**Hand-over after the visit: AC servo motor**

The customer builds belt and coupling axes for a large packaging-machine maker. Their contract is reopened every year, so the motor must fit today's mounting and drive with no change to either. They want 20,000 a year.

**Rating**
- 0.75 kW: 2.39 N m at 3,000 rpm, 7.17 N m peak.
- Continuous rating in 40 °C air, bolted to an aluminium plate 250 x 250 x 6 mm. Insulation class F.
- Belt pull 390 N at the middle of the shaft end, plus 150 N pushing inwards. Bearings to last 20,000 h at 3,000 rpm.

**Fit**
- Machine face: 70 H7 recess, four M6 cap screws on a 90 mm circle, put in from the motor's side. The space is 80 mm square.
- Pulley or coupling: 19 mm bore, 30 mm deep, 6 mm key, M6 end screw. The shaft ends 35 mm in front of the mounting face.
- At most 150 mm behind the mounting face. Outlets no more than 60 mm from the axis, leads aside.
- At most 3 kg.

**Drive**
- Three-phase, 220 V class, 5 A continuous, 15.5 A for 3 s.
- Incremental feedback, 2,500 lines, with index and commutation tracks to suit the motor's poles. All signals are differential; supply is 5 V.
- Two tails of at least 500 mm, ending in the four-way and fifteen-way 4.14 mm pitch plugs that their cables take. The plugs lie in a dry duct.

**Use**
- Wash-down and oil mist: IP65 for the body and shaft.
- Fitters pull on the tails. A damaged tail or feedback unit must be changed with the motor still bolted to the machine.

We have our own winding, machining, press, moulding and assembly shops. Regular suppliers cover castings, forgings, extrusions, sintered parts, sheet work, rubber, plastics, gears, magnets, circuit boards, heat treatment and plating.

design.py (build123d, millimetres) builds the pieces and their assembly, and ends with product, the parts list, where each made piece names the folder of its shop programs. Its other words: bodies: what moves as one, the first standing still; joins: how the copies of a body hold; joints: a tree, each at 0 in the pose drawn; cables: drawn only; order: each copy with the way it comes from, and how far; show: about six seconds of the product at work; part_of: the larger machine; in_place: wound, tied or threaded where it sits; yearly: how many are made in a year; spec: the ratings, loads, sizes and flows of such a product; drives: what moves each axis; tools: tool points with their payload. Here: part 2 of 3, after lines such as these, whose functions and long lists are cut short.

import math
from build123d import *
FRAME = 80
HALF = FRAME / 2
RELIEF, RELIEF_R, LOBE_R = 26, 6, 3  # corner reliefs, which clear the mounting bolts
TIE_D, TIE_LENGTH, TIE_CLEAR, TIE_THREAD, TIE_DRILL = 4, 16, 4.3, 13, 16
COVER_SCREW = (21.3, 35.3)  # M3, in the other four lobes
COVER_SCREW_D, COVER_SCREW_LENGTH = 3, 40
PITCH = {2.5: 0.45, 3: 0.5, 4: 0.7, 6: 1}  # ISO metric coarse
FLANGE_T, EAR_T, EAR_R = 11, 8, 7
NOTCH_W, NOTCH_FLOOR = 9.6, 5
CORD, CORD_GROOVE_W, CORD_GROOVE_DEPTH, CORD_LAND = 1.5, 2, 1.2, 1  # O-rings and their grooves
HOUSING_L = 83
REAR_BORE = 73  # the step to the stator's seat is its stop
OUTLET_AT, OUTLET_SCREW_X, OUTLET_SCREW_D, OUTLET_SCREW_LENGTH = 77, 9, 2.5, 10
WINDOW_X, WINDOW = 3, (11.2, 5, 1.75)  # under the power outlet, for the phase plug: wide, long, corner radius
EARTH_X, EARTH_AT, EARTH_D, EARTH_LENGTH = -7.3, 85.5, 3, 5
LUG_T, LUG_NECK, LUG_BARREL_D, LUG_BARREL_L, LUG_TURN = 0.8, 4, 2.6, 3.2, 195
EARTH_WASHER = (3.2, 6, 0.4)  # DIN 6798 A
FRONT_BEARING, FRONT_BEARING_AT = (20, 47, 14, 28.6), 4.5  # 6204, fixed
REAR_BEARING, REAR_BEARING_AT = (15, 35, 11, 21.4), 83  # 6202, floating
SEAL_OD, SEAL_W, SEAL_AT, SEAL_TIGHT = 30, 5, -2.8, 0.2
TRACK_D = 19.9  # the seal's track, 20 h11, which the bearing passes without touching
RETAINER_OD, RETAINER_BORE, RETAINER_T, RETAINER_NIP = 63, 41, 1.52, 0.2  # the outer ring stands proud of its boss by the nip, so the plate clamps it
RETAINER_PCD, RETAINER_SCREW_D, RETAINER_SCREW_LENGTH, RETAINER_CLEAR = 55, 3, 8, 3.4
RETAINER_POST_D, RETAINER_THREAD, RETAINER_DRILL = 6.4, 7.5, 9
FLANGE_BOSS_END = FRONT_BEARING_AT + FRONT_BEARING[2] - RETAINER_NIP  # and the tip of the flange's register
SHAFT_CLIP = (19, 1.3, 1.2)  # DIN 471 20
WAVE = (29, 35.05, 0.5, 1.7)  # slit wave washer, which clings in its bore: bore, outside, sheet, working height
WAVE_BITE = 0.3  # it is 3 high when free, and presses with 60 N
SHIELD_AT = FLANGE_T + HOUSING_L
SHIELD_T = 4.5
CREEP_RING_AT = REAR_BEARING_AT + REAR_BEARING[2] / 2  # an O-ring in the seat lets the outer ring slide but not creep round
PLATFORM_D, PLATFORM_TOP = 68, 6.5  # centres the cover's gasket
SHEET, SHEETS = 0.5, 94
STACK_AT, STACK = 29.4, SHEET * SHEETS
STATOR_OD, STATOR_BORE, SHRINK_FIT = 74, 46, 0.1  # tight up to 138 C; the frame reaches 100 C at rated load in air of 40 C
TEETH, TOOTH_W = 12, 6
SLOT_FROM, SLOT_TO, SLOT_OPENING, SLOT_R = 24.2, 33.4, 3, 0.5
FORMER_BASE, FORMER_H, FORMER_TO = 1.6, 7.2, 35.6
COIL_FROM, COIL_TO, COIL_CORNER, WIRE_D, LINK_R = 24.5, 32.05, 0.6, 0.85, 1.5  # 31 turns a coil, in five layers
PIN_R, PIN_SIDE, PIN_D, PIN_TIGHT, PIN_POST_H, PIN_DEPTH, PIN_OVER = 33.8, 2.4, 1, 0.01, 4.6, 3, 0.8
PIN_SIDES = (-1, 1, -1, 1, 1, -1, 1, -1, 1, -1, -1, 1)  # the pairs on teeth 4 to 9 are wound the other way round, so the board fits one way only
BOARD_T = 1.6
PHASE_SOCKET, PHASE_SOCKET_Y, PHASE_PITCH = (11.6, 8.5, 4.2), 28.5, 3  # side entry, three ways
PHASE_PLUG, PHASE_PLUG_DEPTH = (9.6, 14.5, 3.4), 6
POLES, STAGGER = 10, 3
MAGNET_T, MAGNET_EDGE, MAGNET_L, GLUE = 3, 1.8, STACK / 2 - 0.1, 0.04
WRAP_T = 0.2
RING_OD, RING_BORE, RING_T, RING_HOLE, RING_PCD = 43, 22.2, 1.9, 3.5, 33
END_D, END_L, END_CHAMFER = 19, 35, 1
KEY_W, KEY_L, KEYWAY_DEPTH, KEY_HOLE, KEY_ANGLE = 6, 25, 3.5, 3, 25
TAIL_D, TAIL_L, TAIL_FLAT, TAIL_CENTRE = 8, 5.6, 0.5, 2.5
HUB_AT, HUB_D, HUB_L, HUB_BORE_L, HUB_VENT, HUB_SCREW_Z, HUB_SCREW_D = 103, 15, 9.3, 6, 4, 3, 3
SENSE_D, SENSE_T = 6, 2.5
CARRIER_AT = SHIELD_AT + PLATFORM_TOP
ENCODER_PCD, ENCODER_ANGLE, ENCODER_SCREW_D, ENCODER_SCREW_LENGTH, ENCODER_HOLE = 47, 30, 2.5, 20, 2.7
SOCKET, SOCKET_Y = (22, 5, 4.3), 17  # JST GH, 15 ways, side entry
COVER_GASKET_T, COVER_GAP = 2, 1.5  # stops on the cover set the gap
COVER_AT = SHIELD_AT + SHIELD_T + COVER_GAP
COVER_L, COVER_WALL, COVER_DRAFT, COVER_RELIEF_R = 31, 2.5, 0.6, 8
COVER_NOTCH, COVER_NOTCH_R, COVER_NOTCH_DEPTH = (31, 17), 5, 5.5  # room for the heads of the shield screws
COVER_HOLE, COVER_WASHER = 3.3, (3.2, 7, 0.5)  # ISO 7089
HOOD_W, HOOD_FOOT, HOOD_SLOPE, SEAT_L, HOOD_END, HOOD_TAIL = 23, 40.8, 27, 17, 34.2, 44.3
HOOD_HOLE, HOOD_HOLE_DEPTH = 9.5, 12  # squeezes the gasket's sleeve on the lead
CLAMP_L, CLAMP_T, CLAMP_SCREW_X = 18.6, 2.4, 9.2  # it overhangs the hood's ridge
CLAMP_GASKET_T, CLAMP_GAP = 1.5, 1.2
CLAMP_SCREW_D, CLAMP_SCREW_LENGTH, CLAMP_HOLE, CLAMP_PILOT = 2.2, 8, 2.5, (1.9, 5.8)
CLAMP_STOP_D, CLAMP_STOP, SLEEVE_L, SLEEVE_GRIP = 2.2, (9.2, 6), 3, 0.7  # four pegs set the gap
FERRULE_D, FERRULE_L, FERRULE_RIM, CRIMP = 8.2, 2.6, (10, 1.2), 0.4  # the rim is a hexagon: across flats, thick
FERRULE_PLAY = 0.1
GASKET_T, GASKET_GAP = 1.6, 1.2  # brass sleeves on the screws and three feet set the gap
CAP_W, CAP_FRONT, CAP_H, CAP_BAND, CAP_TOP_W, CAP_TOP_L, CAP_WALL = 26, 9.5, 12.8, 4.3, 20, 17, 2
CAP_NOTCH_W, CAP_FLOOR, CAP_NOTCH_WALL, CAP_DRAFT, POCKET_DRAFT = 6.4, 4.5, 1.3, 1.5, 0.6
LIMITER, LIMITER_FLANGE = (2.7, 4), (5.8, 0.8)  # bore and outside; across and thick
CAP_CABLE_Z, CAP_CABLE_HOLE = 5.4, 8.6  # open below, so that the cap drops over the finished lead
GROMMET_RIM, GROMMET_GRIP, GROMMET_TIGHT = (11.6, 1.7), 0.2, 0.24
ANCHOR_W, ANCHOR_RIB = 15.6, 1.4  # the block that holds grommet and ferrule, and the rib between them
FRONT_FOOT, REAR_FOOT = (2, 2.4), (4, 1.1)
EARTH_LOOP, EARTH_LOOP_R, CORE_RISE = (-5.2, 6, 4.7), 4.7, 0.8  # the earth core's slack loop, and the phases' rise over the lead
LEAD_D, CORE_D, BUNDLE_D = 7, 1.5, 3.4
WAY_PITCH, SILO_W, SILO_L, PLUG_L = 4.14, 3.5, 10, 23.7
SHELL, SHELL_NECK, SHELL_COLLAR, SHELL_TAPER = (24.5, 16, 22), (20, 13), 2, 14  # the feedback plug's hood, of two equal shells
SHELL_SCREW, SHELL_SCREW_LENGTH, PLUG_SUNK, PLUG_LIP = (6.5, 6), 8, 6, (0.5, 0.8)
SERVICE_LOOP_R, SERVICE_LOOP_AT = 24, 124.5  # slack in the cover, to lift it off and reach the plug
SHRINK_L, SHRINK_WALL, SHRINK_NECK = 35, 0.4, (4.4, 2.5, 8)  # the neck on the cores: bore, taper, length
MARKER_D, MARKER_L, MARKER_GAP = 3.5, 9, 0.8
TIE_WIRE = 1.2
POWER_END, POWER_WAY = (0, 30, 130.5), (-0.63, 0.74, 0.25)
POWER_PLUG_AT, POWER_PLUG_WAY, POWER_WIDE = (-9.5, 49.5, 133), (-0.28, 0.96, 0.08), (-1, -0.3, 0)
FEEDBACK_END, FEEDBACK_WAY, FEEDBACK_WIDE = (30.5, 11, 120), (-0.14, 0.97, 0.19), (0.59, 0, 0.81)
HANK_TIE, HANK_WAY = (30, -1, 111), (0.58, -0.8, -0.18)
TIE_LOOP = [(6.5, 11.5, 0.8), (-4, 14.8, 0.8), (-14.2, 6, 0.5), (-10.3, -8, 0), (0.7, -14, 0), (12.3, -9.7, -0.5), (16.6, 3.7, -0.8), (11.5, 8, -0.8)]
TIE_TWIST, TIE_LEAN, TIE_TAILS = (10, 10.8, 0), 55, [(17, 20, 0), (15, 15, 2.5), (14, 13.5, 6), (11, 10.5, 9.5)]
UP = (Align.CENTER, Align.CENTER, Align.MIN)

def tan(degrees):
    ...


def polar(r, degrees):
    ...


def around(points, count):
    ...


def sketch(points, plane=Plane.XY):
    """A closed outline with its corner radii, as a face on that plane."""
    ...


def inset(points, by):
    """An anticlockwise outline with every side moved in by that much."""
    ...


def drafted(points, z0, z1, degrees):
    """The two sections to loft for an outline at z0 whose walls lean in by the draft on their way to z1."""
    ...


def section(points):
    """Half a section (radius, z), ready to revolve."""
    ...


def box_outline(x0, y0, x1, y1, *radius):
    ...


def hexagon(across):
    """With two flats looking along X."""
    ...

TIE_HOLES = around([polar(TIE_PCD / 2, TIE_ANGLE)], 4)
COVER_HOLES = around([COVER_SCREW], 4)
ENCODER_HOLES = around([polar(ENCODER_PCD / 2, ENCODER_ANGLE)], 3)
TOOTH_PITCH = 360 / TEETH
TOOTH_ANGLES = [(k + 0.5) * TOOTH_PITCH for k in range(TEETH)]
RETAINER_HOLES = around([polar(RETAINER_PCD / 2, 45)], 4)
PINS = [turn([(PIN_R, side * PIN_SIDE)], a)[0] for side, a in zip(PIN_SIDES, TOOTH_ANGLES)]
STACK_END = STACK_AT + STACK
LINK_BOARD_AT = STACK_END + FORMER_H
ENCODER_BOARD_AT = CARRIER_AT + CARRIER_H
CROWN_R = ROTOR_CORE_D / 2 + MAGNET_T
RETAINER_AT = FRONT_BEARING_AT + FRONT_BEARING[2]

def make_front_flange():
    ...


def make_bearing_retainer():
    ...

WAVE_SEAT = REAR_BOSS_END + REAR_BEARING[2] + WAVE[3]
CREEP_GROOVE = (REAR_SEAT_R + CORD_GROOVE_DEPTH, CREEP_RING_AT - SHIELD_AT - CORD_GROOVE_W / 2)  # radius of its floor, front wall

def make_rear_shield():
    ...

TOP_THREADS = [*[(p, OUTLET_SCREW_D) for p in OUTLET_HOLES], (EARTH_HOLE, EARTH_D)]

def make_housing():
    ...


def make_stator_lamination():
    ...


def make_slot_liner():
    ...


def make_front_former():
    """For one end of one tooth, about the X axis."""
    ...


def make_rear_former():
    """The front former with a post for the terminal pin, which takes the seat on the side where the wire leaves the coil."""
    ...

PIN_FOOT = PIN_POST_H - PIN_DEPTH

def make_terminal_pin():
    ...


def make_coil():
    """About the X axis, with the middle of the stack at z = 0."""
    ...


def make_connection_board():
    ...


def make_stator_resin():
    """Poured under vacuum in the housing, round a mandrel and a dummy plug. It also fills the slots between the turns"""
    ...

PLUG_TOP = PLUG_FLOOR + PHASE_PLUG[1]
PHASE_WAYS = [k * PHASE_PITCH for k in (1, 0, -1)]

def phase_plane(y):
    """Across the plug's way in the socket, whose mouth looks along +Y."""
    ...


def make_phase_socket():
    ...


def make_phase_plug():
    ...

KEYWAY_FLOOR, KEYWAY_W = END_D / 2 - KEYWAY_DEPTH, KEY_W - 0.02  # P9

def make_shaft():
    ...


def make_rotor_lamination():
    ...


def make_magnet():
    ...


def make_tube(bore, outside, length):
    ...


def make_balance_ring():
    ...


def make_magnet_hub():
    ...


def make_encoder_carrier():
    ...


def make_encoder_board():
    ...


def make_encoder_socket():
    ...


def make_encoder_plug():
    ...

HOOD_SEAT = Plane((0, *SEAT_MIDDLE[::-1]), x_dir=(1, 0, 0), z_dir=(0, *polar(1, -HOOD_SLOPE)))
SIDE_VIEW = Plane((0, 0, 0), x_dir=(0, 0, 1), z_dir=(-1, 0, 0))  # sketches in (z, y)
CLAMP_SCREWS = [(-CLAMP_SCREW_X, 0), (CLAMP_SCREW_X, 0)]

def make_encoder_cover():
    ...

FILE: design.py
def cover_gasket_outline():
    """It passes inside the screws and their stops."""
    (nx, ny), (sx, sy) = COVER_NOTCH, [v - COVER_HOLE / 2 for v in COVER_SCREW]
    return around([(HALF, ny, 0.5), (nx, ny, COVER_NOTCH_R), (nx, RELIEF + 0.3, 0.3), (RELIEF + 0.3, RELIEF + 0.3, RELIEF_R - 1.8), (RELIEF, sy, 0.5), (sx, sy, 1.5), (sx, HALF, 0.5)], 4)


COVER_GASKET_BORE = PLATFORM_D + 0.2


def make_cover_gasket():
    with BuildPart() as gasket:
        extrude(sketch(cover_gasket_outline()), COVER_GASKET_T)
        Hole(COVER_GASKET_BORE / 2)
    return gasket.part


CLAMP_STOPS = [(x * CLAMP_STOP[0], y * CLAMP_STOP[1]) for x in (-1, 1) for y in (-1, 1)]


def make_clamp_plate():
    with BuildPart() as plate:
        extrude(sketch(box_outline(-HOOD_W / 2, -CLAMP_L / 2, HOOD_W / 2, CLAMP_L / 2, 0.6)), CLAMP_T, taper=1.5)
        fillet(plate.faces().sort_by(Axis.Z)[-1].edges(), 0.3)
        Hole(FERRULE_D / 2 + 0.1)
        extrude(sketch(hexagon(FERRULE_RIM[0] + FERRULE_PLAY)), FERRULE_RIM[1], mode=Mode.SUBTRACT)
        with Locations(*CLAMP_SCREWS):
            Hole(CLAMP_HOLE / 2)
        with BuildSketch():
            with Locations(*CLAMP_STOPS):
                Circle(CLAMP_STOP_D / 2)
        extrude(amount=-CLAMP_GAP, taper=1)
    return plate.part


def make_feedback_gasket():
    with BuildPart() as gasket:
        extrude(sketch(box_outline(-HOOD_W / 2, -CLAMP_L / 2, HOOD_W / 2, CLAMP_L / 2, 0.6)), CLAMP_GASKET_T)
        with Locations(Plane.XY.reverse()):
            Cone(HOOD_HOLE / 2 + 0.15, HOOD_HOLE / 2, SLEEVE_L, align=UP)
        Hole((LEAD_D - SLEEVE_GRIP) / 2)
        with Locations(*CLAMP_SCREWS, *CLAMP_STOPS):
            Hole(CLAMP_HOLE / 2)
    return gasket.part


def make_ferrule():
    """As crimped into the jacket; its rim lies in a pocket, and takes pull, push and twist off the cores."""
    with BuildPart() as ferrule:
        extrude(sketch([(x, y, 0.3) for x, y in hexagon(FERRULE_RIM[0])]), FERRULE_RIM[1])
        Cylinder(FERRULE_D / 2, FERRULE_L, align=UP)
        Hole((LEAD_D - CRIMP) / 2)
    return ferrule.part


# The power outlet is built upright, with Y to the rear and its origin between its two screws.
CAP_BACK = CAP_W - CAP_FRONT
CAP_SCREWS = [(-OUTLET_SCREW_X, 0), (OUTLET_SCREW_X, 0)]
CAP_FACE = Plane((0, -CAP_FRONT, 0), x_dir=(-1, 0, 0), z_dir=(0, 1, 0))  # sketches across the lead, with Y up
# Depths behind the front face, at the rim: the grommet's pocket, then the ferrule's
GROMMET_L = CAP_WALL + GROMMET_RIM[1]
FERRULE_FROM = GROMMET_L + 0.2 + ANCHOR_RIB
FERRULE_POCKET = FERRULE_RIM[1] + 3 * FERRULE_PLAY
BOSS_R = CAP_NOTCH_W / 2 + CAP_NOTCH_WALL


def cap_body(wall=0.0):
    """The cap's outside or, with a wall, the room in it."""
    lean = lambda z: z * tan(CAP_DRAFT) + wall
    top = CAP_H - wall
    share = (top - CAP_BAND) / (CAP_H - CAP_BAND)
    levels = [(0, CAP_W / 2 - wall, CAP_BACK - wall), (CAP_BAND, CAP_W / 2 - lean(CAP_BAND), CAP_BACK - lean(CAP_BAND) - 0.3 * wall),
              (top, (CAP_W + share * (CAP_TOP_W - CAP_W)) / 2 - wall, CAP_BACK + share * (CAP_TOP_L - CAP_W) - 1.3 * wall)]
    with BuildPart() as body:
        loft([sketch(box_outline(-half, lean(z) - CAP_FRONT, half, back, 0.6), Plane.XY.offset(z)) for z, half, back in levels], ruled=True)
    return body.part


def cap_notches(wall=0.0, floor=CAP_FLOOR):
    with BuildPart() as notches:
        with BuildSketch(Plane.XY.offset(floor)):
            with Locations(*[(x + math.copysign(CAP_NOTCH_W / 2, x), y) for x, y in CAP_SCREWS]):
                SlotCenterToCenter(CAP_NOTCH_W, CAP_NOTCH_W + 2 * wall)
        extrude(amount=CAP_H, taper=-1)
    return notches.part


def arch(width, foot):
    """A round of that width about the lead, with legs that spread down to the level foot."""
    r, spread = width / 2, (CAP_CABLE_Z - foot) * tan(POCKET_DRAFT)
    with BuildSketch() as face:
        Polygon((-r - spread, foot), (r + spread, foot), (r, CAP_CABLE_Z), (-r, CAP_CABLE_Z), align=None)
        with Locations((0, CAP_CABLE_Z)):
            Circle(r)
    return face.sketch


def cap_room():
    """All that is hollow from below. The lead's anchorage is a row of slots and pockets in a block between the screws."""
    front, ceiling, lean = -CAP_FRONT, CAP_H - CAP_WALL, CAP_CABLE_Z * tan(POCKET_DRAFT)
    rim, flats = GROMMET_RIM[0] / 2 + lean, (FERRULE_RIM[0] + FERRULE_PLAY) / 2 + lean
    corner = CAP_CABLE_Z + hexagon(FERRULE_RIM[0] + FERRULE_PLAY)[0][1]
    with BuildPart() as room:
        add(cap_body(CAP_WALL))
        add(cap_notches(CAP_NOTCH_WALL, 0), mode=Mode.SUBTRACT)
        for block in (box_outline(-ANCHOR_W / 2, front, ANCHOR_W / 2, -1), box_outline(-REAR_FOOT[0] / 2, CAP_BACK - CAP_WALL - REAR_FOOT[1], REAR_FOOT[0] / 2, CAP_BACK)):
            loft(drafted(block, 0, ceiling, -POCKET_DRAFT), ruled=True, mode=Mode.SUBTRACT)
        loft(drafted(box_outline(-rim, front + CAP_WALL, rim, front + FERRULE_FROM - ANCHOR_RIB), 0, ceiling, POCKET_DRAFT), ruled=True)
        loft(drafted(box_outline(-flats, front + FERRULE_FROM, flats, front + FERRULE_FROM + FERRULE_POCKET), 0, corner, POCKET_DRAFT), ruled=True)
        for width, start, end in ((CAP_CABLE_HOLE, 0, CAP_WALL + 0.5), (LEAD_D + 0.3, CAP_WALL + 0.5, FERRULE_FROM + 0.5), (FERRULE_D + 0.2, FERRULE_FROM + 0.5, CAP_FRONT)):
            extrude(CAP_FACE.offset(start) * arch(width, 0), end - start)
    return room.part


def limiter_hole():
    with BuildPart() as hole:
        Cone(LIMITER[1] / 2 - 0.04, LIMITER[1] / 2, CAP_FLOOR, align=UP)
    return hole.part


FRONT_FOOT_Y, REAR_FOOT_Y = CAP_WALL - CAP_FRONT + 0.3, CAP_BACK - CAP_WALL - REAR_FOOT[1]
CAP_FEET = [*[box_outline(x - FRONT_FOOT[0] / 2, FRONT_FOOT_Y, x + FRONT_FOOT[0] / 2, FRONT_FOOT_Y + FRONT_FOOT[1]) for x in (side * (ANCHOR_W - FRONT_FOOT[0] + 0.1) / 2 for side in (-1, 1))],
            box_outline(-REAR_FOOT[0] / 2, REAR_FOOT_Y, REAR_FOOT[0] / 2, REAR_FOOT_Y + REAR_FOOT[1])]


def make_power_cap():
    with BuildPart() as cap:
        add(cap_body())
        add(cap_room(), mode=Mode.SUBTRACT)
        add(cap_notches(), mode=Mode.SUBTRACT)
        with Locations(*CAP_SCREWS):
            add(limiter_hole(), mode=Mode.SUBTRACT)
        for foot in CAP_FEET:  # they stand in the gasket's window, so the cap can't rock on the line of its screws
            extrude(sketch(foot), -GASKET_GAP)
    return cap.part


def make_power_gasket():
    """A band under the cap's rim, with an ear round each screw."""
    outline = box_outline(-CAP_W / 2, -CAP_FRONT, CAP_W / 2, CAP_BACK)
    with BuildPart() as gasket:
        with BuildSketch():
            add(sketch([(x, y, 1) for x, y in inset(outline, -0.4)]))
            add(sketch([(x, y, 1) for x, y in inset(outline, CAP_WALL - 0.1)]), mode=Mode.SUBTRACT)
            with Locations(*CAP_SCREWS):
                Circle(BOSS_R - 0.3)
                Circle(LIMITER[1] / 2, mode=Mode.SUBTRACT)
        extrude(amount=GASKET_T)
    return gasket.part


def make_power_grommet():
    """Z runs from the cap's front face along the lead, Y up from its rim. Its sole lies on the gasket; its rim is shut in the cap's pocket."""
    with BuildPart() as grommet:
        extrude(arch(CAP_CABLE_HOLE + GROMMET_TIGHT, 0), GROMMET_L)
        extrude(sketch(box_outline(-GROMMET_RIM[0] / 2, 0, GROMMET_RIM[0] / 2, CAP_H - CAP_WALL, 0.5), Plane.XY.offset(CAP_WALL)), GROMMET_RIM[1])
        with Locations((0, CAP_CABLE_Z, GROMMET_L)):
            Hole((LEAD_D - GROMMET_GRIP) / 2)
    return grommet.part


# ---------------------------------------------------------------- bought parts

HEADS = {2.2: (4.2, 2), 2.5: (4.5, 2), 3: (5.5, 2.5), 4: (7, 3)}  # ISO 4762: head and key


def make_cap_screw(d, length):
    head, key = HEADS[d]
    with BuildPart() as screw:
        revolve(section([(0, -length), (0.38 * d, -length), (d / 2, 0.12 * d - length), (d / 2, 0), (head / 2, 0), (head / 2, 0.9 * d), (head / 2 - 0.1 * d, d), (0, d)]), Axis.Z)
        with BuildSketch(Plane.XY.offset(d)):
            RegularPolygon(key / 2, 6, major_radius=False)
        extrude(amount=-0.55 * d, mode=Mode.SUBTRACT)
    return screw.part


def make_pan_screw(d, length):
    with BuildPart() as screw:
        revolve(section([(0, -length), (0.38 * d, -length), (d / 2, 0.12 * d - length), (d / 2, 0), (0.93 * d, 0), (0.93 * d, 0.8 * d, 0.4 * d), (0, 0.8 * d)]), Axis.Z)
        with BuildSketch(Plane.XY.offset(0.8 * d)):
            Rectangle(d, 0.2 * d)
            Rectangle(0.2 * d, d)
        extrude(amount=-0.45 * d, mode=Mode.SUBTRACT)
    return screw.part


def make_button_screw(d, length):
    head, high = 1.9 * d, 0.55 * d  # ISO 7380
    with BuildPart() as screw:
        revolve(section([(0, -length), (0.38 * d, -length), (d / 2, 0.12 * d - length), (d / 2, 0), (head / 2, 0), (head / 2, 0.25 * high), (0.35 * head, 0.78 * high), (0.21 * head, high), (0, high)]), Axis.Z)
        with BuildSketch(Plane.XY.offset(high)):
            RegularPolygon(d / 3, 6, major_radius=False)
        extrude(amount=-0.35 * d, mode=Mode.SUBTRACT)
    return screw.part


def make_set_screw(d, length):
    with BuildPart() as screw:
        revolve(section([(0, -length), (0.38 * d, -length), (d / 2, 0.12 * d - length), (d / 2, 0), (0, 0)]), Axis.Z)
        with BuildSketch():
            RegularPolygon(d / 4, 6, major_radius=False)
        extrude(amount=-0.5 * d, mode=Mode.SUBTRACT)
    return screw.part


def make_inner_ring(bearing):
    bore, _, width, split = bearing
    return make_tube(bore, split, width)


def make_outer_ring(bearing):
    bore, outside, width, split = bearing
    with BuildPart() as ring:
        Cylinder(outside / 2, width, align=UP)
        chamfer(ring.edges().filter_by(GeomType.CIRCLE), 0.3)
        Hole(split / 2 + 0.05)
        with Locations((0, 0, 0), (0, 0, width)):
            Cylinder(outside / 2 - (outside - bore) / 9, 0.6, mode=Mode.SUBTRACT)  # sealing discs, set back from the faces
    return ring.part


def make_shaft_seal():
    """Air side at z = 0; dust lip, sealing lip and garter spring as they sit on the shaft."""
    r, h, w = TRACK_D / 2, (SEAL_OD + SEAL_TIGHT - TRACK_D) / 2, SEAL_W
    shape = [(0.93, 0), (1, 0.1), (1, 0.9), (0.93, 1), (0.76, 1), (0.72, 0.95), (0.72, 0.28), (0.3, 0.28), (0.25, 0.42), (0.3, 0.56), (0.42, 0.62), (0.42, 0.74), (0.36, 0.88),
             (0.23, 0.95), (0, 0.72), (0.2, 0.28), (0, 0.1), (0, 0.04), (0.25, 0), (0.35, 0), (0.4, 0.08), (0.62, 0.08), (0.67, 0)]
    with BuildPart() as seal:
        revolve(section([(r + a * h, b * w) for a, b in shape]), Axis.Z)
    return seal.part


def make_o_ring(bore):
    with BuildPart() as ring:
        Torus(bore / 2 - CORD_GROOVE_DEPTH / 2, CORD / 2)
    return ring.part


def make_shaft_circlip():
    inner, lug, back, hole, gap = SHAFT_CLIP[0] / 2, 4, 2.6, 2, 3.6
    with BuildPart() as ring:
        with BuildSketch():
            with Locations((0, 0.2 * back)):
                Circle(inner + 0.8 * back)
            Rectangle(gap + 2 * lug, inner + lug, align=(Align.CENTER, Align.MAX))
            Circle(inner + lug, mode=Mode.INTERSECT)
            Circle(inner, mode=Mode.SUBTRACT)
            Rectangle(gap, 2 * inner, align=(Align.CENTER, Align.MAX), mode=Mode.SUBTRACT)
            with Locations(*[polar(inner + lug / 2, side * 19 - 90) for side in (-1, 1)]):
                Circle(hole / 2, mode=Mode.SUBTRACT)
        extrude(amount=SHAFT_CLIP[2])
    return ring.part


def make_wave_washer():
    bore, outside, sheet, high = WAVE
    edge = lambda d: Edge.make_spline([(*polar(d / 2, a), (high + WAVE_BITE - sheet) / 2 * (1 + polar(1, 3 * a)[0])) for a in range(5, 360, 10)])
    with BuildPart() as washer:
        extrude(Face.make_surface_from_curves(edge(bore), edge(outside)), amount=sheet, dir=(0, 0, 1))
    return washer.part


def make_key():
    with BuildPart() as key:
        with BuildSketch():
            SlotOverall(KEY_L, KEY_W)
        extrude(amount=KEY_W)
        chamfer(key.edges().filter_by(Plane.XY), 0.3)
        Hole(KEY_HOLE / 2)
    return key.part


def make_limiter():
    """It stands on the housing and carries the screw's load; its flange holds the cap down."""
    length = GASKET_GAP + CAP_FLOOR
    with BuildPart() as limiter:
        Cylinder(LIMITER[1] / 2, length, align=UP)
        chamfer(limiter.edges().sort_by(Axis.Z)[0], 0.2)
        with Locations((0, 0, length)):
            Cylinder(LIMITER_FLANGE[0] / 2, LIMITER_FLANGE[1], align=UP)
        Hole(LIMITER[0] / 2)
    return limiter.part


def make_sense_magnet():
    with BuildPart() as magnet:
        Cylinder(SENSE_D / 2, SENSE_T, align=UP)
        chamfer(magnet.edges().filter_by(GeomType.CIRCLE), 0.2)
    return magnet.part


LUG_BARREL = Plane((LUG_NECK, 0, LUG_BARREL_D / 2), x_dir=(0, 1, 0), z_dir=(1, 0, 0))


def make_earth_lug():
    with BuildPart() as lug:
        with BuildSketch():
            Circle(EARTH_D - 0.2)
            Rectangle(LUG_NECK + 0.5, LUG_BARREL_D - 0.4, align=(Align.MIN, Align.CENTER))
            Circle(EARTH_D / 2 + 0.1, mode=Mode.SUBTRACT)
        extrude(amount=LUG_T)
        with Locations(LUG_BARREL):
            Cylinder(LUG_BARREL_D / 2 - 0.02, LUG_BARREL_L, align=UP)
            with Locations((0, 0, 0.6)):
                Cylinder(CORE_D / 2, LUG_BARREL_L, align=UP, mode=Mode.SUBTRACT)
    return lug.part


def make_shrink_sleeve():
    """On the jacket's end, and drawn down on the four cores beyond it."""
    bore, taper, neck = SHRINK_NECK
    inside = [(LEAD_D / 2, 0), (LEAD_D / 2, SHRINK_L), (bore / 2, SHRINK_L + taper), (bore / 2, SHRINK_L + neck)]
    with BuildPart() as sleeve:
        revolve(section([*inside, *[(r + SHRINK_WALL, z) for r, z in inside[::-1]]]), Axis.Z)
    return sleeve.part


def make_plug(across, high):
    """The wires enter at z = 0; the latch lies on +Y."""
    w, h, body = across * WAY_PITCH + 1.5, high * WAY_PITCH + 1.5, PLUG_L - SILO_L
    with BuildPart() as plug:
        Box(w, h, body, align=UP)
        Box(w + 2 * PLUG_LIP[0], h + 2 * PLUG_LIP[0], PLUG_LIP[1], align=UP)
        with GridLocations(WAY_PITCH, WAY_PITCH, across, high):
            Box(SILO_W, SILO_W, PLUG_L, align=UP)
            Cylinder(CORE_D / 2, 6, align=UP, mode=Mode.SUBTRACT)
            with Locations((0, 0, PLUG_L)):
                Hole(1.1, SILO_L - 2)
        latch = [(6, 1.5), (10.5, 1.3), (10.5, 0), (12.5, 0), (12.5, 1.2), (20, 1), (20, 0), (PLUG_L - 1, 0.8), (PLUG_L - 1, 1.8), (12, 2.4), (7.5, 2.6), (7, 3.2), (6, 3.2)]
        extrude(sketch([(z, h / 2 + y) for z, y in latch], SIDE_VIEW), 1.7, both=True)
    return plug.part


SHELL_SEAT = Plane((-SHELL_SCREW[0], SHELL_NECK[1] / 2 - 1.8, SHELL_SCREW[1]), x_dir=(1, 0, 0), z_dir=(0, 1, 0))


def make_hood_shell():
    """Half of the hood: one screw passes through it, and the other shell's screw cuts into it."""
    (w, h, length), (neck_w, neck_h), (lip, lip_l) = SHELL, SHELL_NECK, PLUG_LIP
    plug_w, plug_h = 5 * WAY_PITCH + 1.5, 3 * WAY_PITCH + 1.5
    levels = [(SHELL_COLLAR, neck_w, neck_h), (SHELL_TAPER, w, h), (length, w, h)]
    with BuildPart() as shell:
        loft([sketch(box_outline(-a / 2, -b / 2, a / 2, b / 2, 0.8), Plane.XY.offset(z)) for z, a, b in levels], ruled=True)
        extrude(sketch(box_outline(-neck_w / 2 - 0.7, -neck_h / 2 - 0.7, neck_w / 2 + 0.7, neck_h / 2 + 0.7, 0.8)), SHELL_COLLAR)
        for z in (10 + 1.3 * k for k in range(5)):
            with Locations((0, min(h, neck_h + (h - neck_h) * (z - SHELL_COLLAR) / (SHELL_TAPER - SHELL_COLLAR)) / 2, z)):
                Box(w - 7, 0.8, 0.6, mode=Mode.SUBTRACT)  # grip
        Hole((LEAD_D - GROMMET_GRIP) / 2)
        with Locations((0, 0, length - PLUG_SUNK)):
            Box(plug_w, plug_h, PLUG_SUNK, align=UP, mode=Mode.SUBTRACT)
            Box(plug_w + 2 * lip, plug_h + 2 * lip, lip_l, align=UP, mode=Mode.SUBTRACT)
        with Locations((0, 0, 10)):
            Box(plug_w - 3, plug_h - 3, length - 10, align=UP, mode=Mode.SUBTRACT)
        with Locations(SHELL_SEAT):
            Cylinder(2.5, h, align=UP, mode=Mode.SUBTRACT)
            Hole(ENCODER_HOLE / 2, SHELL_SEAT.origin.Y)
        with Locations(Plane.XZ), Locations(SHELL_SCREW):
            Hole(1, SHELL_SCREW_LENGTH / 2)
        split(bisect_by=Plane.XZ, keep=Keep.BOTTOM)
    return shell.part


def make_twist_tie():
    twist = Plane(TIE_TWIST, x_dir=(0, 0, 1), z_dir=(*polar(1, TIE_LEAN), 0))
    strand = lambda start: [twist.from_local_coords((*polar(0.85 * TIE_WIRE, start + 90 * k), 0.9 * TIE_WIRE * k)) for k in range(5)]
    points = [TIE_TAILS[0], *strand(0)[::-1], *TIE_LOOP, *strand(180), *TIE_TAILS[1:]]
    radii = [4 if k in range(6, 4 + len(TIE_LOOP)) else 0.6 * TIE_WIRE for k in range(len(points) - 2)]
    with BuildPart() as tie:
        with BuildLine() as course:
            FilletPolyline(*points, radius=radii)
        with BuildSketch(Plane(points[0], z_dir=points[1] - Vector(points[0]))):
            Circle(TIE_WIRE / 2)
        sweep(path=course.wire())
    return tie.part


# ---------------------------------------------------------------- places

def station(at, angle=0.0):
    return Plane((0, at, HALF), x_dir=(-1, 0, 0), z_dir=(0, 1, 0)).location * Rot(0, 0, angle)


def facing(origin, way, x_way):
    way = Vector(way).normalized()
    return Plane(origin, x_dir=Vector(x_way) - way * way.dot(Vector(x_way)), z_dir=way).location


def spot(place, x=0.0, y=0.0, z=0.0):
    return (place * Pos(x, y, z)).position


def heading(place, x=0.0, y=0.0, z=1.0):
    return (spot(place, x, y, z) - place.position).normalized()


def rotor(at, angle=0.0):
    return station(at, KEY_ANGLE + angle)


FLIP = Rot(0, 180, 0)
MAGNET_PLACES = [rotor(STACK_AT + (row + 0.5) * STACK / 2 - MAGNET_L / 2, (row - 0.5) * STAGGER + k * 360 / POLES) for row in (0, 1) for k in range(POLES)]
STATOR_PLACES = [station(STACK_AT + k * SHEET) for k in range(SHEETS)]
LINER_PLACES = [station(STACK_AT + STACK / 2, k * TOOTH_PITCH) * Rot(over, 0, 0) for k in range(TEETH) for over in (0, 180)]
PHASE = station(LINK_BOARD_AT + BOARD_T) * Pos(WINDOW_X, PHASE_SOCKET_Y)
ROTOR_PLACES = [rotor(STACK_AT + k * SHEET) if k < SHEETS // 2 else rotor(STACK_AT + (k + 1) * SHEET) * Rot(180, 0, 0) for k in range(SHEETS)]
CAP = Pos(0, OUTLET_AT, FRAME + GASKET_GAP)
GROMMET = CAP * CAP_FACE.location * Pos(0, 0, 0.1)
POWER_LEAD = CAP * CAP_FACE.location * Pos(0, CAP_CABLE_Z)
EARTH = Pos(-EARTH_X, EARTH_AT, FRAME) * Rot(0, 0, LUG_TURN)
CLAMP_SEAT = station(COVER_AT) * HOOD_SEAT.location
CLAMP = CLAMP_SEAT * Pos(0, 0, CLAMP_GAP)
BOARD_SOCKET = station(ENCODER_BOARD_AT + BOARD_T) * Pos(0, SOCKET_Y)
SHRINK = facing(POWER_END, POWER_WAY, POWER_WIDE) * Pos(0, 0, -SHRINK_L)
POWER_PLUG = facing(POWER_PLUG_AT, POWER_PLUG_WAY, POWER_WIDE)
PLUG_HOOD = facing(FEEDBACK_END, FEEDBACK_WAY, FEEDBACK_WIDE)
SHELLS = [PLUG_HOOD, PLUG_HOOD * Rot(0, 0, 180)]
WAYS = [(x * WAY_PITCH / 2, y * WAY_PITCH / 2) for x in (-1, 1) for y in (-1, 1)]

if __name__ == "__main__":
    stator_lamination, rotor_lamination, magnet, ring = make_stator_lamination(), make_rotor_lamination(), make_magnet(), make_balance_ring()
    front_former, rear_former, pin, retainer_screw = make_front_former(), make_rear_former(), make_terminal_pin(), make_button_screw(RETAINER_SCREW_D, RETAINER_SCREW_LENGTH)
    liner, coil, marker, shell = make_slot_liner(), make_coil(), make_tube(CORE_D, MARKER_D, MARKER_L), make_hood_shell()
    tie_screw, cover_screw = make_cap_screw(TIE_D, TIE_LENGTH), make_cap_screw(COVER_SCREW_D, COVER_SCREW_LENGTH)
    encoder_screw, outlet_screw = make_cap_screw(ENCODER_SCREW_D, ENCODER_SCREW_LENGTH), make_cap_screw(OUTLET_SCREW_D, OUTLET_SCREW_LENGTH)
    clamp_screw, hood_screw = make_cap_screw(CLAMP_SCREW_D, CLAMP_SCREW_LENGTH), make_pan_screw(2.5, SHELL_SCREW_LENGTH)
    cover_washer, limiter, ferrule = make_tube(*COVER_WASHER), make_limiter(), make_ferrule()
    cord_z = CORD_LAND + CORD_GROOVE_W / 2
    assembly = Compound(children=[
        station(0) * make_front_flange(),  # Front flange
        station(FLANGE_T) * make_housing(),  # Housing
        station(SHIELD_AT) * make_rear_shield(),  # Rear shield
        *[station(NOTCH_FLOOR) * Pos(p) * FLIP * tie_screw for p in TIE_HOLES],  # Flange screw
        *[station(SHIELD_AT + SHIELD_T) * Pos(p) * tie_screw for p in TIE_HOLES],  # Shield screw
        station(FLANGE_T + cord_z) * make_o_ring(STATOR_OD),  # Front O-ring
        station(SHIELD_AT - cord_z) * make_o_ring(REAR_BORE),  # Rear O-ring
        station(SEAL_AT) * make_shaft_seal(),  # Shaft seal
        station(FRONT_BEARING_AT) * make_outer_ring(FRONT_BEARING),  # Front bearing outer ring
        station(REAR_BEARING_AT) * make_outer_ring(REAR_BEARING),  # Rear bearing outer ring
        station(RETAINER_AT) * make_bearing_retainer(),  # Bearing retainer
        *[station(RETAINER_AT + RETAINER_T) * Pos(p) * retainer_screw for p in RETAINER_HOLES],  # Retainer screw
        station(CREEP_RING_AT) * make_o_ring(2 * CREEP_GROOVE[0]),  # Bearing O-ring
        station(SHIELD_AT + WAVE_SEAT - WAVE[3] - WAVE_BITE) * make_wave_washer(),  # Wave washer
        *[place * stator_lamination for place in STATOR_PLACES],  # Stator lamination
        *[place * liner for place in LINER_PLACES],  # Slot liner
        *[station(STACK_AT, a) * Rot(180, 0, 0) * front_former for a in TOOTH_ANGLES],  # Front coil former
        *[station(STACK_END, a) * rear_former for a in TOOTH_ANGLES],  # Rear coil former
        *[station(STACK_END + PIN_FOOT) * Pos(p) * pin for p in PINS],  # Terminal pin
        *[station(STACK_AT + STACK / 2, a) * coil for a in TOOTH_ANGLES],  # Coil
        station(LINK_BOARD_AT) * make_connection_board(),  # Connection board
        PHASE * make_phase_socket(),  # Phase socket
        PHASE * make_phase_plug(),  # Phase plug
        station(0) * make_stator_resin(),  # Stator resin
        rotor(0) * make_shaft(),  # Shaft
        rotor(KEY_L / 2 - END_L) * Pos(KEYWAY_FLOOR, 0) * Rot(0, 90, 0) * make_key(),  # Key
        rotor(FRONT_BEARING_AT) * make_inner_ring(FRONT_BEARING),  # Front bearing inner ring
        rotor(REAR_BEARING_AT) * make_inner_ring(REAR_BEARING),  # Rear bearing inner ring
        rotor(FRONT_BEARING_AT - SHAFT_CLIP[2]) * make_shaft_circlip(),  # Shaft circlip
        *[place * rotor_lamination for place in ROTOR_PLACES],  # Rotor lamination
        *[place * magnet for place in MAGNET_PLACES],  # Magnet
        rotor(STACK_AT) * make_tube(2 * CROWN_R, 2 * (CROWN_R + WRAP_T), STACK),  # Magnet wrap
        *[rotor(at) * ring for at in (STACK_AT - RING_T, STACK_END)],  # Balance ring
        rotor(HUB_AT) * make_magnet_hub(),  # Magnet hub
        rotor(HUB_AT + HUB_SCREW_Z) * Rot(0, 90, 0) * Pos(0, 0, TAIL_D / 2 - TAIL_FLAT + 4) * make_set_screw(HUB_SCREW_D, 4),  # Hub set screw
        rotor(HUB_AT + HUB_L - SENSE_T) * make_sense_magnet(),  # Encoder magnet
        station(CARRIER_AT) * make_encoder_carrier(),  # Encoder carrier
        station(ENCODER_BOARD_AT) * make_encoder_board(),  # Encoder board
        *[station(ENCODER_BOARD_AT + BOARD_T) * Pos(p) * encoder_screw for p in ENCODER_HOLES],  # Encoder screw
        BOARD_SOCKET * make_encoder_socket(),  # Encoder socket
        BOARD_SOCKET * make_encoder_plug(),  # Encoder plug
        station(COVER_AT - (COVER_GAP + COVER_GASKET_T) / 2) * make_cover_gasket(),  # Cover gasket
        station(COVER_AT) * make_encoder_cover(),  # Encoder cover
        *[station(COVER_AT + COVER_L) * Pos(p) * cover_washer for p in COVER_HOLES],  # Cover washer
        *[station(COVER_AT + COVER_L + COVER_WASHER[2]) * Pos(p) * cover_screw for p in COVER_HOLES],  # Cover screw
        CLAMP_SEAT * Pos(0, 0, (CLAMP_GAP - CLAMP_GASKET_T) / 2) * make_feedback_gasket(),  # Feedback outlet gasket
        *[place * ferrule for place in (POWER_LEAD * Pos(0, 0, FERRULE_FROM + 1.5 * FERRULE_PLAY), CLAMP)],  # Lead ferrule
        CLAMP * make_clamp_plate(),  # Feedback outlet plate
        *[CLAMP * Pos(x, y, CLAMP_T) * clamp_screw for x, y in CLAMP_SCREWS],  # Feedback outlet screw
        CAP * Pos(0, 0, -(GASKET_GAP + GASKET_T) / 2) * make_power_gasket(),  # Power outlet gasket
        CAP * make_power_cap(),  # Power outlet cap
        *[CAP * Pos(x, y, -GASKET_GAP) * limiter for x, y in CAP_SCREWS],  # Compression limiter

        *[CAP * Pos(x, y, CAP_FLOOR + LIMITER_FLANGE[1]) * outlet_screw for x, y in CAP_SCREWS],  # Power outlet screw
        GROMMET * make_power_grommet(),  # Power grommet
        EARTH * make_earth_lug(),  # Earth lug
        EARTH * Pos(0, 0, LUG_T) * make_tube(*EARTH_WASHER),  # Earth washer
        EARTH * Pos(0, 0, LUG_T + EARTH_WASHER[2]) * make_pan_screw(EARTH_D, EARTH_LENGTH),  # Earth screw
        SHRINK * make_shrink_sleeve(),  # Shrink sleeve
        *[POWER_PLUG * Pos(x, y, -MARKER_L - MARKER_GAP) * marker for x, y in WAYS],  # Core marker
        POWER_PLUG * make_plug(2, 2),  # Power plug
        *[place * shell for place in SHELLS],  # Plug hood shell
        PLUG_HOOD * Pos(0, 0, SHELL[2] - PLUG_SUNK) * Rot(0, 0, 90) * make_plug(3, 5),  # Feedback plug
        *[place * SHELL_SEAT.location * hood_screw for place in SHELLS],  # Plug hood screw
        facing(HANK_TIE, HANK_WAY, Vector(0, 0, 1).cross(Vector(HANK_WAY))) * make_twist_tie(),  # Twist tie
    ])


# ---------------------------------------------------------------- product

def wire(d, finish, *points):
    """A cable on the frame through points, or (point, direction) pairs; where no direction is given it runs from the point before to the one after."""
    spots = [Vector(p[0] if len(p) == 2 else p) for p in map(tuple, points)]
    ways = [Vector(p[1]) if len(p) == 2 else (spots[k + 1] - spots[k]).normalized() + (spots[k] - spots[k - 1]).normalized() for k, p in enumerate(map(tuple, points))]
    return {"d": d, "finish": finish, "through": [["frame", list(p), list(way.normalized())] for p, way in zip(spots, ways)]}


def along(place, x=0.0, y=0.0, z=0.0, way=1):
    return spot(place, x, y, z), heading(place) * way


def copies(name, count):
    return [f"{name}-{k + 1}" for k in range(count)]


def put(names, way, travel):
    return {"put": names if isinstance(names, list) else [names], "from": list(way), "travel": travel}


def thread(d, start, way, length, male=False, pitch=None):
    return {"male": male, "d": d, "pitch": pitch or PITCH[d], "from": list(start), "to": list(Vector(start) + Vector(way) * length)}


def made(folder, material, finish, **more):
    return {"folder": folder, "material": material, "finish": finish, **more}


def bought(name, material, finish, grams, **more):
    return {"bought": name, "material": material, "finish": finish, "grams": grams, **more}


FRONT, REAR, ABOVE, BELOW = (0, -1, 0), (0, 1, 0), (0, 0, 1), (0, 0, -1)
STATOR_SHEETS, ROTOR_SHEETS = copies("Stator lamination", SHEETS), copies("Rotor lamination", SHEETS)
MAGNETS, COILS, LINERS = copies("Magnet", 2 * POLES), copies("Coil", TEETH), copies("Slot liner", 2 * TEETH)
FRONT_FORMERS, REAR_FORMERS, TERMINALS = copies("Front coil former", TEETH), copies("Rear coil former", TEETH), copies("Terminal pin", TEETH)
FRONT_BEARING_NAME = "deep-groove ball bearing 6204-2RZ C3, 20 x 47 x 14, motor grease for 150 C"
REAR_BEARING_NAME = "deep-groove ball bearing 6202-2RZ C3, 15 x 35 x 11, motor grease for 150 C"
JACKET_END = FERRULE_FROM + FERRULE_L + 0.5
CORE_FINISHES = ["red plastic", "white plastic", "blue plastic", "green plastic"]  # U, V, W, earth
CORE_STARTS = [(1, 1), (1, -1), (-1, -1), (-1, 1)]
LUG_MOUTH = EARTH * LUG_BARREL.location


def phase_core(k):
    """From the jacket's end in the outlet, over and down into the phase plug."""
    plug = PHASE * phase_plane(PLUG_TOP).location * Pos(-PHASE_WAYS[k], 0)
    start = along(POWER_LEAD, *CORE_STARTS[k], JACKET_END)
    run = plug.position - spot(POWER_LEAD, *CORE_STARTS[k], JACKET_END + CORE_D)
    radius = CORE_RISE - run.Z
    bend = facing(plug.position, BELOW, (run.X, run.Y, 0)) * Pos(-radius, 0)
    arc = [along(bend * Rot(0, angle, 0), radius) for angle in (90, 45, 0)]
    return wire(CORE_D, CORE_FINISHES[k], start, *arc, along(plug, z=-PHASE_PLUG_DEPTH / 2, way=-1))


def earth_core():
    """It has 20 of slack, in a loop round the phases, so that it is the last to go taut."""
    loop = [along(CAP * Pos(EARTH_LOOP) * Rot(0, -angle, 0), EARTH_LOOP_R) for angle in range(70, 271, 40)]
    return wire(CORE_D, CORE_FINISHES[3], along(POWER_LEAD, *CORE_STARTS[3], JACKET_END), *loop, along(LUG_MOUTH, z=LUG_BARREL_L, way=-1), along(LUG_MOUTH, z=1, way=-1))


def encoder_cores():
    """From the jacket's end in the hood, once round behind the board, and down into the plug."""
    loop = [along(station(SERVICE_LOOP_AT, angle) * Rot(-90, 0, 0), SERVICE_LOOP_R) for angle in range(150, 391, 60)]
    mouth = SOCKET[1] / 2 + 3
    return wire(BUNDLE_D, "grey plastic", along(CLAMP_SEAT, z=-SLEEVE_L - 2, way=-1), spot(station(ENCODER_BOARD_AT + 1), -3, HALF - 8), *loop,
                (spot(BOARD_SOCKET, 8, mouth + 9, SOCKET[2] / 2 + 1), (1, -0.15, 0)), (spot(BOARD_SOCKET, 0, mouth, SOCKET[2] / 2), BELOW))


def coil_end(k):
    """From the outer layer, through the guard's slot, to its wrap on the terminal pin, where it is soldered."""
    tooth, side = station(STACK_END + PIN_POST_H + WIRE_D, TOOTH_ANGLES[k]), PIN_SIDES[k] * PIN_SIDE
    return wire(WIRE_D, "copper", *[(spot(tooth, r, side), heading(tooth, 1, 0, 0)) for r in (COIL_TO - WIRE_D, PIN_R)])


def coil_link(angle):
    """The wire runs on from one coil to its neighbour at the front end, in a loop between their guards that lets the hinge open."""
    loop = station(STACK_AT - FORMER_H / 2, angle + TOOTH_PITCH / 2) * Pos(SLOT_TO, 0)
    ends = [(spot(loop, COIL_TO - WIRE_D - SLOT_TO, side * LINK_R), heading(loop, -side, 0, 0)) for side in (-1, 1)]
    return wire(WIRE_D, "copper", ends[0], *[along(loop * Rot(0, 0, a) * Rot(-90, 0, 0), LINK_R) for a in (-90, 0, 90)], ends[1])


product = {
    "name": "AC servo motor 80 mm, 0.75 kW",
    "yearly": 20000,
    "part_of": "servo axis of a machine",
    "pieces": {
        "Front flange": made("front_flange", "aluminium A380", "aluminium", threads=[thread(RETAINER_SCREW_D, (x, y, FLANGE_BOSS_END), BELOW, RETAINER_THREAD) for x, y in RETAINER_HOLES]),
        "Bearing retainer": made("bearing_retainer", "galvanised steel DX51D", "zinc steel"),
        "Housing": made("housing", "aluminium 6063-T6", "aluminium", threads=[
            *[thread(TIE_D, (x, y, z), (0, 0, way), TIE_THREAD) for x, y in TIE_HOLES for z, way in ((0, 1), (HOUSING_L, -1))],
            *[thread(d, place, (0, -1, 0), 5) for place, d in TOP_THREADS]]),
        "Rear shield": made("rear_shield", "aluminium A380", "aluminium"),
        "Shaft": made("shaft", "steel C45", "bright steel"),
        "Stator lamination": made("stator_lamination", "electrical steel M400-50A", "steel"),
        "Rotor lamination": made("rotor_lamination", "electrical steel M400-50A", "steel"),
        "Balance ring": made("balance_ring", "brass C260", "brass"),
        "Front coil former": made("front_former", "PPS-GF40", "black plastic"),
        "Rear coil former": made("rear_former", "PPS-GF40", "black plastic"),
        "Connection board": made("connection_board", "FR4", "green"),
        "Magnet hub": made("magnet_hub", "brass C360", "brass"),
        "Encoder carrier": made("encoder_carrier", "PBT-GF30", "black plastic"),
        "Encoder board": made("encoder_board", "FR4", "green"),
        "Encoder cover": made("encoder_cover", "PA6-GF30 V0", "black plastic"),
        "Cover gasket": made("cover_gasket", "rubber NBR", "black rubber"),
        "Feedback outlet plate": made("clamp_plate", "PA6-GF30 V0", "black plastic"),
        "Feedback outlet gasket": made("feedback_gasket", "rubber NBR", "black rubber"),
        "Power outlet cap": made("power_cap", "PA6-GF30 V0", "black plastic"),
        "Power outlet gasket": made("power_gasket", "silicone", "black rubber"),
        "Power grommet": made("power_grommet", "silicone", "black rubber"),
        "Coil": bought("enamelled copper winding wire 0.85 mm, grade 2, class H, 31 turns", "copper", "copper", 20.3),
        "Slot liner": bought("creased aramid laminate NMN slot insulation 0.25 mm, class F, 30 x 49", "aramid paper", "white plastic", 0.35, flexible=True),
        "Terminal pin": bought("tinned bobbin pin 1 x 8, knurled at its foot", "phosphor bronze", "tinned", 0.05),
        "Stator resin": bought("filled epoxy potting resin, class F, 0.8 W/m K", "epoxy resin", "#d8d2c4 plastic", 45),
        "Phase socket": bought("keyed surface-mount power socket, 3 ways at 3 mm, side entry, 600 V 13 A, 125 C", "LCP", "black plastic", 0.7),
        "Phase plug": bought("keyed power plug, 3 ways at 3 mm with crimp contacts, 600 V 13 A, 125 C", "PA46", "black plastic", 0.8),
        "Magnet": bought("neodymium arc magnet N42SH, crowned, nickel plated", "neodymium", "nickel", 5.4),
        "Magnet wrap": bought("resin-impregnated glass banding tape 0.2 mm", "glass fibre tape", "#c9b878 plastic", 2.4),
        "Encoder magnet": bought("diametrically magnetised neodymium disc N35SH, 6 x 2.5", "neodymium", "nickel", 0.53),
        "Front bearing outer ring": bought(FRONT_BEARING_NAME, "bearing steel 100Cr6", "bright steel", 81),  # with the balls, cage and seals
        "Front bearing inner ring": bought(FRONT_BEARING_NAME, "bearing steel 100Cr6", "bright steel", 25),
        "Rear bearing outer ring": bought(REAR_BEARING_NAME, "bearing steel 100Cr6", "bright steel", 34),
        "Rear bearing inner ring": bought(REAR_BEARING_NAME, "bearing steel 100Cr6", "bright steel", 11),
        "Shaft circlip": bought("shaft circlip DIN 471 20 x 1.2, groove 19 x 1.3", "spring steel", "blackened spring steel", 1.3),
        "Wave washer": bought("slit wave spring washer for bearing 6202, 35 x 29 x 0.5, 3 high, 60 N at 1.7", "spring steel", "bright steel", 1.15, flexible=True),
        "Shaft seal": bought("rotary shaft seal 20 x 30 x 5, type AS, nbr", "rubber", "black rubber", 4),
        "Front O-ring": {"bought": "ORING 71x1.5"},
        "Rear O-ring": {"bought": "ORING 70x1.5"},
        "Bearing O-ring": {"bought": "ORING 34.5x1.5"},
        "Key": bought("parallel key DIN6885 A 6 x 6 x 25 with M3 jacking hole, steel C45", "steel C45", "bright steel", 6.4),
        # Screws in metal, but for the earth screw, are set with thread locker, which also seals them.
        "Flange screw": {"bought": "ISO4762 M4x16", "finish": "stainless steel"},
        "Shield screw": {"bought": "ISO4762 M4x16", "finish": "stainless steel"},
        "Retainer screw": {"bought": "ISO7380 M3x8", "finish": "stainless steel"},
        "Cover screw": {"bought": "ISO4762 M3x40", "finish": "stainless steel"},
        "Encoder screw": {"bought": "ISO4762 M2.5x20", "finish": "stainless steel"},
        "Power outlet screw": {"bought": "ISO4762 M2.5x10", "finish": "stainless steel"},
        "Feedback outlet screw": bought("thread-forming socket screw for plastics 2.2 x 8", "stainless steel", "stainless steel", 0.4,
                                        threads=[thread(CLAMP_SCREW_D, (0, 0, 0), BELOW, CLAMP_SCREW_LENGTH, True, -1)]),
        "Hub set screw": {"bought": "ISO4026 M3x4"},
        "Cover washer": {"bought": "ISO7089 M3", "finish": "stainless steel"},
        "Compression limiter": bought("flanged compression limiter for M2.5, 4 x 6.5", "brass, nickel plated", "nickel", 0.45),
        "Earth screw": {"bought": "ISO7045 M3x5"},
        "Earth washer": bought("serrated lock washer DIN 6798 A 3.2", "spring steel", "zinc steel", 0.06),
        "Earth lug": bought("bare crimp ring terminal for M3 and 0.75 mm2", "copper, tinned", "tinned", 0.3),
        "Encoder socket": bought("JST GH board socket SM15B-GHS-TB, 15 ways", "PA9T", "white plastic", 0.6),
        "Encoder plug": bought("JST GH plug GHR-15V-S, 15 ways, with crimp contacts", "PBT", "white plastic", 0.5),
        "Lead ferrule": bought("crimp ferrule with hexagonal flange for 7 mm cable", "brass, nickel plated", "nickel", 0.75),
        "Shrink sleeve": bought("heat-shrink sleeve 9/3 x 43", "polyolefin", "black rubber", 0.45),
        "Core marker": bought("cable marker sleeve 3.5 x 9", "PVC", "white plastic", 0.1),
        "Power plug": bought("power plug AMP 172167, 4 ways with crimp contacts, 600 V 9.5 A", "PA66", "black plastic", 3),
        "Feedback plug": bought("signal plug AMP 172171, 15 ways with crimp contacts", "PA66", "black plastic", 6),
        "Plug hood shell": bought("half shell of the cable hood for a 15-way plug, with cable clamp", "PA66", "black plastic", 2.5),
        "Plug hood screw": bought("thread-forming pan screw for plastics 2.5 x 8", "steel", "zinc steel", 0.4,
                                  threads=[thread(2.5, (0, 0, 0), BELOW, SHELL_SCREW_LENGTH, True, -1.1)]),
        "Twist tie": bought("plastic-coated twist tie wire 1.2 mm", "steel wire in PVC", "black plastic", 0.3, flexible=True),
    },
    "bodies": {
        "frame": ["Front flange-1", "Housing-1"],
        "rotor": ["Shaft-1", "Key-1", "Front bearing inner ring-1", "Rear bearing inner ring-1", "Shaft circlip-1", *ROTOR_SHEETS, *MAGNETS, "Magnet wrap-1",
                  *copies("Balance ring", 2), "Magnet hub-1", "Hub set screw-1", "Encoder magnet-1"],
    },
    "joins": [
        *[[a, b, "weld"] for a, b in zip(STATOR_SHEETS, STATOR_SHEETS[1:])],  # laser seams in the notches
        *[[sheet, "Housing-1", "press"] for sheet in STATOR_SHEETS],  # the housing is shrunk on
        *[[coil, former, "tie"] for formers in (FRONT_FORMERS, REAR_FORMERS) for coil, former in zip(COILS, formers)],
        *[[pin, former, "press"] for pin, former in zip(TERMINALS, REAR_FORMERS)],
        *[[piece, "Connection board-1", "solder"] for piece in (*TERMINALS, "Phase socket-1")],
        *[["Stator resin-1", piece, "glue"] for piece in ("Housing-1", STATOR_SHEETS[0], STATOR_SHEETS[-1], *COILS)],
        ["Phase plug-1", "Phase socket-1", "press"],  # it has a friction lock
        *[[piece, "Shaft-1", "press"] for piece in (*ROTOR_SHEETS, "Front bearing inner ring-1", "Rear bearing inner ring-1", "Key-1")],
        *[[magnet, ROTOR_SHEETS[k // POLES * SHEETS // 2 + SHEETS // 4], "magnet"] for k, magnet in enumerate(MAGNETS)],  # each is glued to half the stack, between two ribs
        *[["Magnet wrap-1", magnet, "glue"] for magnet in MAGNETS],  # the tape's resin is cured on them
        ["Balance ring-1", ROTOR_SHEETS[0], "glue"],
        ["Balance ring-2", ROTOR_SHEETS[-1], "glue"],
        ["Encoder magnet-1", "Magnet hub-1", "glue"],
        ["Front bearing outer ring-1", "Front flange-1", "press"],
        ["Shaft seal-1", "Front flange-1", "press"],
        ["Wave washer-1", "Rear shield-1", "press"],  # it springs out against the bore
        ["Shaft circlip-1", "Shaft-1", "snap"],
        ["Encoder socket-1", "Encoder board-1", "solder"],
        ["Encoder plug-1", "Encoder socket-1", "press"],  # it latches
        ["Power grommet-1", "Power outlet cap-1", "press"],
        *[[limiter, "Power outlet cap-1", "press"] for limiter in copies("Compression limiter", 2)],
    ],
    "joints": [{"name": "shaft", "type": "hinge", "on": "frame", "moves": "rotor", "at": [0, 0, HALF], "axis": list(FRONT)}],
    "drives": [{"joint": "shaft", "by": ["Coil-1", "Magnet-1"], "rated": 2.39, "peak": 7.17, "speed": 3000 * 6, "brake": False}],
    "tools": [{"on": "Shaft-1", "at": [0, -END_L / 2, HALF], "payload_kg": 40}],  # no payload, but the radial load of a belt on the shaft end
